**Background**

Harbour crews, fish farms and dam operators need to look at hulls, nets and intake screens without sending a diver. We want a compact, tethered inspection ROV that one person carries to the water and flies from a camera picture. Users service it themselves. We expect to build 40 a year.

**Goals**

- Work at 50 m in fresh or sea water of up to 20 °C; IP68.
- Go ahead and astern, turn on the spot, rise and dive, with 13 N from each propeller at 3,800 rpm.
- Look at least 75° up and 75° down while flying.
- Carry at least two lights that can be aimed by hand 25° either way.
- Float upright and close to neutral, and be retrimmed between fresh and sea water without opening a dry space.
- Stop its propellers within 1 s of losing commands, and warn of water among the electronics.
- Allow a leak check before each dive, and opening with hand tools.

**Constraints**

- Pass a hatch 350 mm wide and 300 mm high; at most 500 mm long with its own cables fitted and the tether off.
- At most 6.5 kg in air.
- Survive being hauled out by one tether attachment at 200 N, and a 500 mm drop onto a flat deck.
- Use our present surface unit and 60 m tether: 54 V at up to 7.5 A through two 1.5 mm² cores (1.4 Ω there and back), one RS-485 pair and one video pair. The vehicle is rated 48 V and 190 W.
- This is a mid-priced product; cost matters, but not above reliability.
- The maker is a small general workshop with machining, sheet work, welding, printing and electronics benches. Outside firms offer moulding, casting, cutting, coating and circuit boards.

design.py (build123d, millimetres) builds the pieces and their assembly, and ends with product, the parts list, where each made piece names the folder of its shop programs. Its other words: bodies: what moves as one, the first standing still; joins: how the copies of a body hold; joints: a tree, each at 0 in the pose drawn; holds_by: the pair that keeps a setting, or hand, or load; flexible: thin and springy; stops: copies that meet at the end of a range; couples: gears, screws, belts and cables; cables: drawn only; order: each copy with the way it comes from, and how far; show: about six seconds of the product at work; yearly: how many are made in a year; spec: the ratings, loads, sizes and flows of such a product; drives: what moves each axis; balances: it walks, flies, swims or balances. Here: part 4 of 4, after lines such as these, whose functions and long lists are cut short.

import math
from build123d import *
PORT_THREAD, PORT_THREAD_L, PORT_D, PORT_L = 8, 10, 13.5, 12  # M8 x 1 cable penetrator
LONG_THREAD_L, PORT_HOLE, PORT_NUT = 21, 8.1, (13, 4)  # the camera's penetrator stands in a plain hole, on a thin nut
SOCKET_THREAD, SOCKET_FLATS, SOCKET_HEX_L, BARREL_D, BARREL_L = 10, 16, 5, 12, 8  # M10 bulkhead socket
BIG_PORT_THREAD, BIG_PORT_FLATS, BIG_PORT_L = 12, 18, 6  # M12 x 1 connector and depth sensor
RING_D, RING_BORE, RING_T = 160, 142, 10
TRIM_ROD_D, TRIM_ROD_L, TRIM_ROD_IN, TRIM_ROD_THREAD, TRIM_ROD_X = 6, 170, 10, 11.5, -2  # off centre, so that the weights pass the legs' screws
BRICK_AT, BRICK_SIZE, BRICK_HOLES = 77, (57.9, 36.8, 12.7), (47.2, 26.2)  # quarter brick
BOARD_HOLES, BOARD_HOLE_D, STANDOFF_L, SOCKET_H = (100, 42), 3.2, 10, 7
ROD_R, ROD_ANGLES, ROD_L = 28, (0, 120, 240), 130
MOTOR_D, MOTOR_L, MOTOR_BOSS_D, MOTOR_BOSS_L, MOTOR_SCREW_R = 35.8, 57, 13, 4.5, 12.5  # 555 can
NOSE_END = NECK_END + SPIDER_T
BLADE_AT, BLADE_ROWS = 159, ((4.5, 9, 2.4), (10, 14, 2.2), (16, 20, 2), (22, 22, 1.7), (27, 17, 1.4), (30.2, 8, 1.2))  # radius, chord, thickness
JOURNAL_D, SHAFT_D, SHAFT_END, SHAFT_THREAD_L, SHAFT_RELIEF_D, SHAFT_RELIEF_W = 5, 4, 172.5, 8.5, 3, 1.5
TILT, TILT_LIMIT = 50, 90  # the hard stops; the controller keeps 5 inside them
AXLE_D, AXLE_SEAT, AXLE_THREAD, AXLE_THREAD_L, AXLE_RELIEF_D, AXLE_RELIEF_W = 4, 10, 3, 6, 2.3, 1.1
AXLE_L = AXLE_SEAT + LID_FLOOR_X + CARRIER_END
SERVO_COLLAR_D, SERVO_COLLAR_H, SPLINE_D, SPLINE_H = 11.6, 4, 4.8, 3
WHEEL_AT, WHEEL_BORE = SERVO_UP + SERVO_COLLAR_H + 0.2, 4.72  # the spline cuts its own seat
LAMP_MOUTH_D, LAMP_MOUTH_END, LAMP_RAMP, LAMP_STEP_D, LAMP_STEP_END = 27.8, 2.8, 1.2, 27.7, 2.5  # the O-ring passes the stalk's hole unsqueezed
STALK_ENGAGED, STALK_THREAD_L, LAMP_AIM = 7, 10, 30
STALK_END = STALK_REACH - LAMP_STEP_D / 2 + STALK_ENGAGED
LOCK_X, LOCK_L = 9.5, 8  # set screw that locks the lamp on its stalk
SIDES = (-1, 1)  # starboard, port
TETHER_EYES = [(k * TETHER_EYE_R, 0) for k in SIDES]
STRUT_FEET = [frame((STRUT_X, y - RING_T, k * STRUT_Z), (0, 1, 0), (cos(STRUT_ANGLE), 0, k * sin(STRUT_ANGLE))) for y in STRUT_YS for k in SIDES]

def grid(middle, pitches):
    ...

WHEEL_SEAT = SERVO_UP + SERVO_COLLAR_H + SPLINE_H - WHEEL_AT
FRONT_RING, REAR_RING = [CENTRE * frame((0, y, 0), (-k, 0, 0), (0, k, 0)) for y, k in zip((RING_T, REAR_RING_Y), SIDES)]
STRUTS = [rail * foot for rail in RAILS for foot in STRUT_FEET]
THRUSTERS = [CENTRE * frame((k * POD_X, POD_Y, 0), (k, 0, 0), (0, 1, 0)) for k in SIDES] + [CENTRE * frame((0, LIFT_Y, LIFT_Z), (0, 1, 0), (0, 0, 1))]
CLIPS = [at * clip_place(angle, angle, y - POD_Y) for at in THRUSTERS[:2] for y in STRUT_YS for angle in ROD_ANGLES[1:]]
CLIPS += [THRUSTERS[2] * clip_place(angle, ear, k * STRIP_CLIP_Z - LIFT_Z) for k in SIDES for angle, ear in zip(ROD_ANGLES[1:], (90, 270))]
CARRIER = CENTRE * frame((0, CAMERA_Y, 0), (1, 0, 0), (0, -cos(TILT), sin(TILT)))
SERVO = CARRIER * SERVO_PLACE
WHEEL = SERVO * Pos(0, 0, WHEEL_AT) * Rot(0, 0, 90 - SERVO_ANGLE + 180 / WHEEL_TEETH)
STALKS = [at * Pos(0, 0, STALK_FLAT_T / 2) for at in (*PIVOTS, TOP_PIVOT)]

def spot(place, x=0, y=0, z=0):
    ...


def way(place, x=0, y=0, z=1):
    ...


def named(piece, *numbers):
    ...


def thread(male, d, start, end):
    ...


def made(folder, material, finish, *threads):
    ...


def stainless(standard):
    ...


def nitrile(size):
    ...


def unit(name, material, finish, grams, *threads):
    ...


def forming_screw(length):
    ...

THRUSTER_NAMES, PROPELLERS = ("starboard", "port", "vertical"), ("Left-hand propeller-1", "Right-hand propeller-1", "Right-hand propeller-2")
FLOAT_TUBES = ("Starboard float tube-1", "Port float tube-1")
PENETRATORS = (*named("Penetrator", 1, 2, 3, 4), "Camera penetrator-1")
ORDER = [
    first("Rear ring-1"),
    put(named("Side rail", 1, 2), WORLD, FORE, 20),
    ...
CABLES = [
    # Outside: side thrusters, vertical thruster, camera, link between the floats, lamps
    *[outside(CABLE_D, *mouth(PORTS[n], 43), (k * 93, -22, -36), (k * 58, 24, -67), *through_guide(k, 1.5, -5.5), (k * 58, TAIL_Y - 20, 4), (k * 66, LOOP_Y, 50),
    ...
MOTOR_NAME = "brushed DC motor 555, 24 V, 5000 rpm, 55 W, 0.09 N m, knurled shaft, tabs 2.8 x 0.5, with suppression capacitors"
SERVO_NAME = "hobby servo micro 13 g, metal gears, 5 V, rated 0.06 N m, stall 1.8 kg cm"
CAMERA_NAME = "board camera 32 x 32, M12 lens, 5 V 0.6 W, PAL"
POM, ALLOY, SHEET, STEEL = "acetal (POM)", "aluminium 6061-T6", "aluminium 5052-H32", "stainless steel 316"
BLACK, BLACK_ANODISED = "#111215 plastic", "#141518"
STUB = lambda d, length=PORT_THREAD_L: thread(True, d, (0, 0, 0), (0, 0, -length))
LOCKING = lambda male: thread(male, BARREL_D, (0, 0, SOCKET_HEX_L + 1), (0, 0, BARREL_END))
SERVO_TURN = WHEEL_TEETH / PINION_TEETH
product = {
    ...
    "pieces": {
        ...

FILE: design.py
        "Tray": made("tray", "aluminium 1050-H14", "aluminium"),  # conducts heat half as well again as 5052
        "Tray runner": made("tray_runner", "PA12", BLACK),
        "Heat sink": made("heat_sink", "aluminium 6063-T6", "aluminium"),
        "Control board": made("control_board", "FR4", "green"),
        "Pod body": made("pod_body", ALLOY, "#2b2c2f"),
        "Pod cap": made("pod_cap", POM, BLACK),
        "Collar": made("collar", ALLOY, "aluminium"),
        "Rotor cup": made("rotor_cup", "free-cutting steel 11SMnPb30", "zinc steel"),
        "Barrier cup": made("barrier_cup", POM, "#7d8184 plastic"),
        "Magnet hub": made("magnet_hub", STEEL, "stainless steel"),
        "Magnet can": made("magnet_can", STEEL, "stainless steel"),
        "Propeller shaft": made("propeller_shaft", STEEL, "stainless steel", thread(True, 4, (0, 0, SHAFT_END - SHAFT_THREAD_L), (0, 0, SHAFT_END))),
        "Bell": made("bell", "PVC", "#7d8184 plastic"),
        "Left-hand propeller": made("left_hand_propeller", "PA12", BLACK),
        "Right-hand propeller": made("right_hand_propeller", "PA12", BLACK),
        "Guard": made("guard", POM, BLACK),
        "Duct": made("duct", POM, BLACK),
        "Camera tube": made("camera_tube", "acrylic", "clear"),
        "Starboard camera cap": made("starboard_camera_cap", POM, BLACK),
        "Port camera cap": made("port_camera_cap", POM, BLACK),
        "Camera bracket": made("camera_bracket", "aluminium 6063-T6", BLACK_ANODISED),
        "Probe arm": made("probe_arm", "PA12", BLACK),
        "Tilt axle": made("tilt_axle", STEEL, "stainless steel", thread(True, 3, (0, 0, AXLE_L + AXLE_RELIEF_W), (0, 0, AXLE_L + AXLE_THREAD_L))),
        "Axle sleeve": made("axle_sleeve", POM, BLACK),
        "Tilt pinion": made("tilt_pinion", POM, "white plastic"),
        "Servo wheel": made("servo_wheel", POM, "white plastic"),
        "Camera carrier": made("camera_carrier", "PA12", "#d5d7d6 plastic"),
        "Lamp shell": made("lamp_shell", "acrylic", "clear white"),
        "Lamp base": made("lamp_base", ALLOY, "aluminium", thread(False, 4, (LAMP_STEP_D / 2, 0, 0), (LAMP_STEP_D / 2 - STALK_ENGAGED - 1, 0, 0))),
        "Reflector": made("reflector", POM, "white plastic"),
        "Lamp stalk": made("lamp_stalk", STEEL, "stainless steel", thread(True, 4, (STALK_END - STALK_THREAD_L, 0, 0), (STALK_END, 0, 0))),
        "Thrust collar": made("thrust_collar", STEEL, "stainless steel"),
        **{name: stainless("ISO7045 M4x20") for name in ("Front rail screw", "Rear rail screw")},
        "Post screw": stainless("ISO4762 M4x16"),
        **{f"{name} screw, thread lock": stainless("ISO7045 M3x6") for name in ("Standoff", "Converter", "Heat sink", "Motor")},
        **{name: stainless("ISO7045 M3x6") for name in ("Board screw", "Tail screw", "Tray screw")},
        **{name: stainless("ISO7045 M3x8") for name in ("Clip screw, thread lock", "Ballast screw, thread lock", "Runner screw, thread lock", "Skid tail screw")},
        **{name: stainless("ISO7045 M3x10") for name in ("Top stalk screw", "Desiccant screw", "Holder screw")},
        "Strut screw": stainless("ISO7045 M3x35"),
        "Probe arm screw": stainless("ISO7045 M3x16"),
        "Leg screw": stainless("ISO4762 M4x50"),
        "Cap screw": stainless("ISO7045 M4x10"),
        **{name: stainless("ISO7045 M3x12") for name in ("Pivot screw, thread lock", "Guard screw")},
        "Lamp set screw, thread lock": stainless(f"ISO4026 M3x{LOCK_L}"),
        **{name: forming_screw(8) for name in ("Servo screw", "Compass screw")},
        "Wheel screw": stainless("ISO7045 M2x4"),
        "Camera screw": forming_screw(16),
        "Lens screw": forming_screw(6),
        "Strip screw": unit("countersunk screw ISO 7046 M4 x 20, cross recess, A4", STEEL, "stainless steel", 2, thread(True, 4, (0, 0, -2), (0, 0, -20))),
        **{name: stainless("ISO10511 M4") for name in ("Strip nut", "Propeller nut", "Leg nut")},
        "Trim nut": stainless(f"ISO4032 M{TRIM_ROD_D}"),
        "Penetrator nut": stainless("ISO4035 M8x1"),
        "Trim rod": unit(f"threaded rod M{TRIM_ROD_D} x {TRIM_ROD_L}, nylon", "PA6", "white plastic", 4.4, thread(True, TRIM_ROD_D, (0, 0, 0), (0, 0, TRIM_ROD_L))),
        **{name: stainless("ISO7089 M4") for name in ("Leg washer", "Propeller washer")},
        **{name: stainless("ISO10511 M3") for name in ("Axle nut", "Front rod nut", "Rear rod nut", "Holder nut")},
        "Stop nut, thread lock": stainless("ISO4032 M3"),
        "Tie rod": stainless(f"ROD M3x{ROD_L}"),
        "Axle washer": stainless("ISO7089 M3"),
        "Wave washer": stainless("DIN137 M3"),
        "Post washer": stainless("DIN137 M4"),
        "Disc spring": {**unit("disc spring 8 x 3.2 x 0.5, 0.7 high, stainless, 330 N", "stainless spring steel 301", "stainless steel", 0.16), "flexible": True},
        "Float O-ring": nitrile("68x2"),
        "Pod O-ring": nitrile("37.5x2"),
        "Camera O-ring": nitrile("87x3"),
        "Lamp O-ring": {"bought": "ORING 24x1.5", "material": "silicone", "finish": "white rubber"},
        **{name: nitrile("8x1.5") for name in ("Penetrator O-ring", "Test plug O-ring")},
        "Socket O-ring": nitrile("10x1.5"),
        "Connector O-ring": nitrile("12x1.5"),
        "Lock cord": {**unit("nylon cord 2.4 mm", "PA6", "#b4e03c plastic", 1.2), "flexible": True},
        "Standoff": unit("hexagon standoff M3 x 10, female-female, 5.5 across flats, brass", "brass", "brass", 1.76, *[thread(False, 3, (0, 0, z), (0, 0, STANDOFF_L / 2)) for z in (0, STANDOFF_L)]),
        "Converter": unit("DC/DC converter, quarter brick, common minus, 48 V (36 to 75) to 24 V, 300 W", "aluminium", "#26282b plastic", 70, *[thread(False, 3, (x, y, 0), (x, y, 6)) for x, y in grid(0, BRICK_HOLES)]),
        "Inlet capacitor": unit("electrolytic capacitor 100 uF 100 V, 10 x 20", "aluminium", "#26282b plastic", 2.5),
        "Link fuse": unit("mini blade fuse 7.5 A 32 V", "PA6", "#7a4a26 plastic", 0.6),
        "Fuse holder": unit("holder for a mini blade fuse, 32 V 20 A, with leads and a fixing ear", "PA6", "black plastic", 3),
        "Thermal pad": unit("thermal gap pad 44 x 15 x 2.5, 5 W/m K, self-adhesive", "silicone", "#6f8fb5 plastic", 3),
        "Compass module": unit("compass and IMU sensor module, I2C, 5 V", "FR4", "#1d4f9c plastic", 4),
        "Leak probe": unit("leak sensor probe, sponge tip, self-adhesive", "FR4", "#3d7fc4 plastic", 0.5),
        "Depth sensor": unit("pressure sensor 10 bar, I2C, 5 V, M12 x 1", ALLOY, "#a8281e", 10, STUB(BIG_PORT_THREAD)),
        "Tether connector": unit("subsea bulkhead socket, 48 V supply inlet and data, 6 contacts, 10 A, M12 x 1", STEEL, "black rubber", 30, STUB(BIG_PORT_THREAD)),
        **{f"{name} socket": unit(f"subsea bulkhead socket M10, keyed, {contacts} contacts, 8 A, with leads, 300 m", ALLOY, BLACK_ANODISED, 5.5, STUB(SOCKET_THREAD), LOCKING(True))
           for name, contacts in (("Cable", 4), ("Link", 8))},
        **{f"{name} plug": unit(f"subsea cable plug, moulded on, with locking sleeve and strain relief, keyed, {contacts} contacts, 8 A, 300 m", POM, BLACK, 3.5, LOCKING(False))
           for name, contacts in (("Cable", 4), ("Link", 8))},
        "Test plug": unit("vent and vacuum test plug M8 x 1, hexagon socket 4", ALLOY, BLACK_ANODISED, 2.4, STUB(PORT_THREAD)),
        "Penetrator": unit("potted cable gland (penetrator) M8 x 1 x 10, cable 6 to 8 mm, IP68", ALLOY, "#565d68", 3.2, STUB(PORT_THREAD)),
        "Camera penetrator": unit("potted cable gland (penetrator) M8 x 1 x 21, cable 6 to 8 mm, IP68", ALLOY, "#565d68", 4.2, STUB(PORT_THREAD, LONG_THREAD_L)),
        "Penetrator potting": unit("epoxy potting compound", "epoxy", "black plastic", 0.5),
        "Thruster motor": unit(MOTOR_NAME, "steel", "zinc steel", 205, *[thread(False, 3, (0, k * MOTOR_SCREW_R, 0), (0, k * MOTOR_SCREW_R, -4)) for k in SIDES]),
        "Motor shaft": unit(MOTOR_NAME, "steel", "steel", 1),
        "Motor plug": unit("flag receptacle terminal 2.8 x 0.5, crimped, in an insulating housing, 6 A", "brass", "white plastic", 0.3),
        "Outer magnet": unit("ring magnet 32 x 26 x 10, neodymium, 6 poles inside", "neodymium", "nickel", 20.5),
        "Inner magnet": unit("ring magnet 18 x 10 x 10, neodymium, 6 poles outside", "neodymium", "nickel", 13.2),
        "Shaft bush": unit("flanged plain bush 5 x 7 x 5, flange 11, plastic, for use under water", "filled pps with solid lubricant", "dark grey plastic", 0.25),  # nylon would swell shut
        "Tilt bush": unit("flanged plain bush 4 x 5.5 x 6, flange 9.5, plastic", "filled pa6 with solid lubricant", "dark grey plastic", 0.15),
        "Drive pin": unit("slotted spring pin ISO 8752 1.5 x 8, stainless", STEEL, "stainless steel", 0.07),
        "Stop pin": unit("slotted spring pin ISO 8752 1.5 x 10, stainless", STEEL, "stainless steel", 0.09),
        "Desiccant": unit("silica gel desiccant cartridge 34 x 4, centre hole", "PP", "dark grey plastic", 4),
        "Servo case": unit(SERVO_NAME, "pa6, glass-filled", "black plastic", 12.7),
        "Servo output": unit(SERVO_NAME, "brass", "brass", 0.7, thread(False, 2, (0, 0, WHEEL_AT + WHEEL_SEAT), (0, 0, WHEEL_AT + WHEEL_SEAT - SPLINE_H - 1))),
        "Camera spacer": unit("spacer sleeve M2, 4 x 8, nylon", "PA6", "black plastic", 0.08),
        "Camera board": unit(CAMERA_NAME, "FR4", "#1c2636 plastic", 5),
        "Camera socket": unit(CAMERA_NAME, "PA6", "white plastic", 0.2),
        "Camera lens": unit(CAMERA_NAME, "ABS", "black plastic", 7),
        "Lamp potting": unit("epoxy potting compound", "epoxy", "black plastic", 0.4),
        "LED module": unit("LED module 20 mm, 24 V 3 W, regulated, on aluminium core", "aluminium", "#f4efc4 plastic", 2),
    },
    "bodies": {
        "frame": ["Front ring-1"],
        # Each rotor is two bodies, a dry and a wet one, that turn as one until the magnets slip at about 0.35 N m
        **{f"{name} rotor": [PROPELLERS[n - 1], *[f"{piece}-{n}" for piece in ("Motor shaft", "Rotor cup", "Outer magnet", "Inner magnet", "Magnet hub", "Magnet can",
                                                                               "Propeller shaft", "Thrust collar", "Drive pin", "Propeller washer", "Propeller nut")]]
           for n, name in enumerate(THRUSTER_NAMES, 1)},
        "camera": ["Camera carrier-1", "Servo case-1", "Camera board-1", "Camera socket-1", "Camera lens-1", *named("Tilt bush", 1, 2), *named("Servo screw", 1, 2),
                   *named("Camera spacer", 1, 2, 3, 4), *named("Camera screw", 1, 2, 3, 4), *named("Lens screw", 1, 2)],
        "servo wheel": ["Servo output-1", "Servo wheel-1", "Wheel screw-1"],
        **{f"{name} lamp": [f"{piece}-{n}" for piece in ("Lamp stalk", "Lamp base", "Lamp shell", "Lamp O-ring", "Lamp potting", "LED module", "Reflector", "Lamp set screw, thread lock")]
           + named("Test plug", n + 6) + named("Test plug O-ring", n + 6)
           for n, name in enumerate(THRUSTER_NAMES[:2], 1)},
    },
    "joins": [
        *[[f"Float post-{n}", FLOAT_TUBES[(n - 1) // 2], "weld"] for n in range(1, 5)],  # TIG; the tube's seal bores are cut afterwards
        ["Cable boss-1", FLOAT_TUBES[0], "weld"],
        *[[f"Inner magnet-{n}", f"Outer magnet-{n}", "magnet"] for n in (1, 2, 3)],  # they don't touch: the field drives through the barrier cup
        *[join for n in (1, 2, 3) for join in (
            [f"Rotor cup-{n}", f"Motor shaft-{n}", "press"], [f"Outer magnet-{n}", f"Rotor cup-{n}", "glue"],
            [f"Inner magnet-{n}", f"Magnet hub-{n}", "glue"], [f"Magnet hub-{n}", f"Propeller shaft-{n}", "press"], [f"Drive pin-{n}", f"Propeller shaft-{n}", "press"],
            [f"Shaft bush-{2 * n - 1}", f"Bell-{n}", "press"], [f"Shaft bush-{2 * n}", f"Bell-{n}", "press"], [f"LED module-{n}", f"Lamp base-{n}", "glue"],
            [f"Lamp potting-{n}", f"Lamp base-{n}", "glue"], [f"Magnet can-{n}", f"Magnet hub-{n}", "glue"])],
        *[[f"Penetrator potting-{n}", gland, "glue"] for n, gland in enumerate(PENETRATORS, 1)],
        *[[f"Strut-{n + 1}", f"Side rail-{n // len(STRUT_FEET) + 1}", "press"] for n in range(len(STRUTS))],
        ["Inlet capacitor-1", "Converter-1", "glue"],
        ["Link fuse-1", "Fuse holder-1", "press"],  # pushed by hand into the holder's spring contacts
        *[[f"Motor plug-{n + 1}", f"Thruster motor-{n // 2 + 1}", "press"] for n in range(2 * len(THRUSTERS))],  # pushed by hand onto the tabs
        ["Stop pin-1", "Tilt axle-1", "press"],
        *[[f"Rod clip-{n + 1}", f"Tie rod-{3 * (n // 4) + 2 + n % 2}", "clamp"] for n in range(len(CLIPS))],
        *[[f"{stuck}-{n}", f"{ground}-{n}", "glue"] for stuck, ground in (("Leak probe", "Tray runner"), ("Thermal pad", "Heat sink")) for n in (1, 2)],
        *[[f"Leak probe-{n + 2}", f"Tray-{n}", "glue"] for n in (1, 2)],
        ["Leak probe-5", "Probe arm-1", "glue"],
        *[[f"Tilt bush-{n}", "Camera carrier-1", "press"] for n in (1, 2)],
        ["Tilt axle-1", "Starboard camera cap-1", "press"],
        ["Tilt pinion-1", "Tilt axle-1", "press"],
        ["Servo wheel-1", "Servo output-1", "press"],
        ["Camera socket-1", "Camera board-1", "solder"],
    ],
    "joints": [
        *[{"name": f"{name} propeller", "type": "hinge", "on": "frame", "moves": f"{name} rotor", "at": spot(at, z=NOSE_END), "axis": way(at)} for name, at in zip(THRUSTER_NAMES, THRUSTERS)],
        {"name": "camera tilt", "type": "hinge", "on": "frame", "moves": "camera", "at": spot(CARRIER), "axis": [-1, 0, 0], "range": [-TILT_LIMIT - TILT, TILT_LIMIT - TILT]},
        {"name": "servo", "type": "hinge", "on": "camera", "moves": "servo wheel", "at": spot(WHEEL), "axis": way(SERVO)},
        # Each lamp also dips on its stalk's thread while its set screw is slack
        *[{"name": f"{name} lamp aim", "type": "hinge", "on": "frame", "moves": f"{name} lamp", "at": spot(STALKS[n - 1]), "axis": way(STALKS[n - 1]),
           "range": [-LAMP_AIM, LAMP_AIM], "holds_by": [f"Disc spring-{2 * n - 1}", f"Lamp stalk-{n}"]} for n, name in enumerate(THRUSTER_NAMES[:2], 1)],
    ],
    "stops": [*[{"joint": "camera tilt", "at": k * TILT_LIMIT - TILT, "between": ["Camera carrier-1", "Stop pin-1"]} for k in SIDES],
              *[{"joint": f"{name} lamp aim", "at": k * LAMP_AIM, "between": [f"Lamp stalk-{n}", f"Lamp seat-{n}"]} for n, name in enumerate(THRUSTER_NAMES[:2], 1) for k in SIDES]],
    "couples": [{"follows": "servo", "drive": "camera tilt", "ratio": 1 / SERVO_TURN, "between": ["Servo wheel-1", "Tilt pinion-1"]}],
    "drives": [
        *[{"joint": f"{name} propeller", "by": [f"Thruster motor-{n}", f"Motor shaft-{n}"], "rated": 0.09, "peak": 0.15, "speed": 3800 * 6} for n, name in enumerate(THRUSTER_NAMES, 1)],
        {"joint": "camera tilt", "by": ["Servo case-1", "Servo output-1"], "rated": 0.06 / SERVO_TURN, "peak": 0.18 / SERVO_TURN, "speed": 60},
    ],
    "balances": True,  # it swims
    "cables": CABLES,
    # No cable is twisted: a penetrator is screwed home while its cable's other end is free, and that end is a plug, or the camera's penetrator with its nut.
    # So the camera housing is closed beside the frame, on its cable. The plugs are led through the rear ring's guides last.
    "order": ORDER,
    "show": [
        {"move": {"camera tilt": -TILT}, "light": True, "seconds": 1},
        {"move": {"vertical propeller": -1080, "camera tilt": -TILT - 70}, "seconds": 1.5},
        {"move": {"starboard propeller": 1440, "port propeller": -1440, "camera tilt": -TILT}, "seconds": 2, "steady": True},
        {"move": {"starboard propeller": 720, "port propeller": -2160, "vertical propeller": 0, "camera tilt": 20}, "seconds": 1.5},
    ],
    "spec": {"grams": 5293,
             "depth_m": 50, "volts": 48, "watts": 190, "ip": 68, "use": "outdoor, wet", "rpm": 3800, "drop_mm": 500,
             "loads": [{"on": "Rear ring-1", "newtons": 200, "way": [0, 1, 0], "at": spot(REAR_RING, *TETHER_EYES[0], RING_T / 2)},  # hauled out by one leg of the bridle
                       *[{"on": name, "newtons": 13, "way": way(at, z=-1), "at": spot(at, z=BLADE_AT)} for name, at in zip(PROPELLERS, THRUSTERS)]]},
}
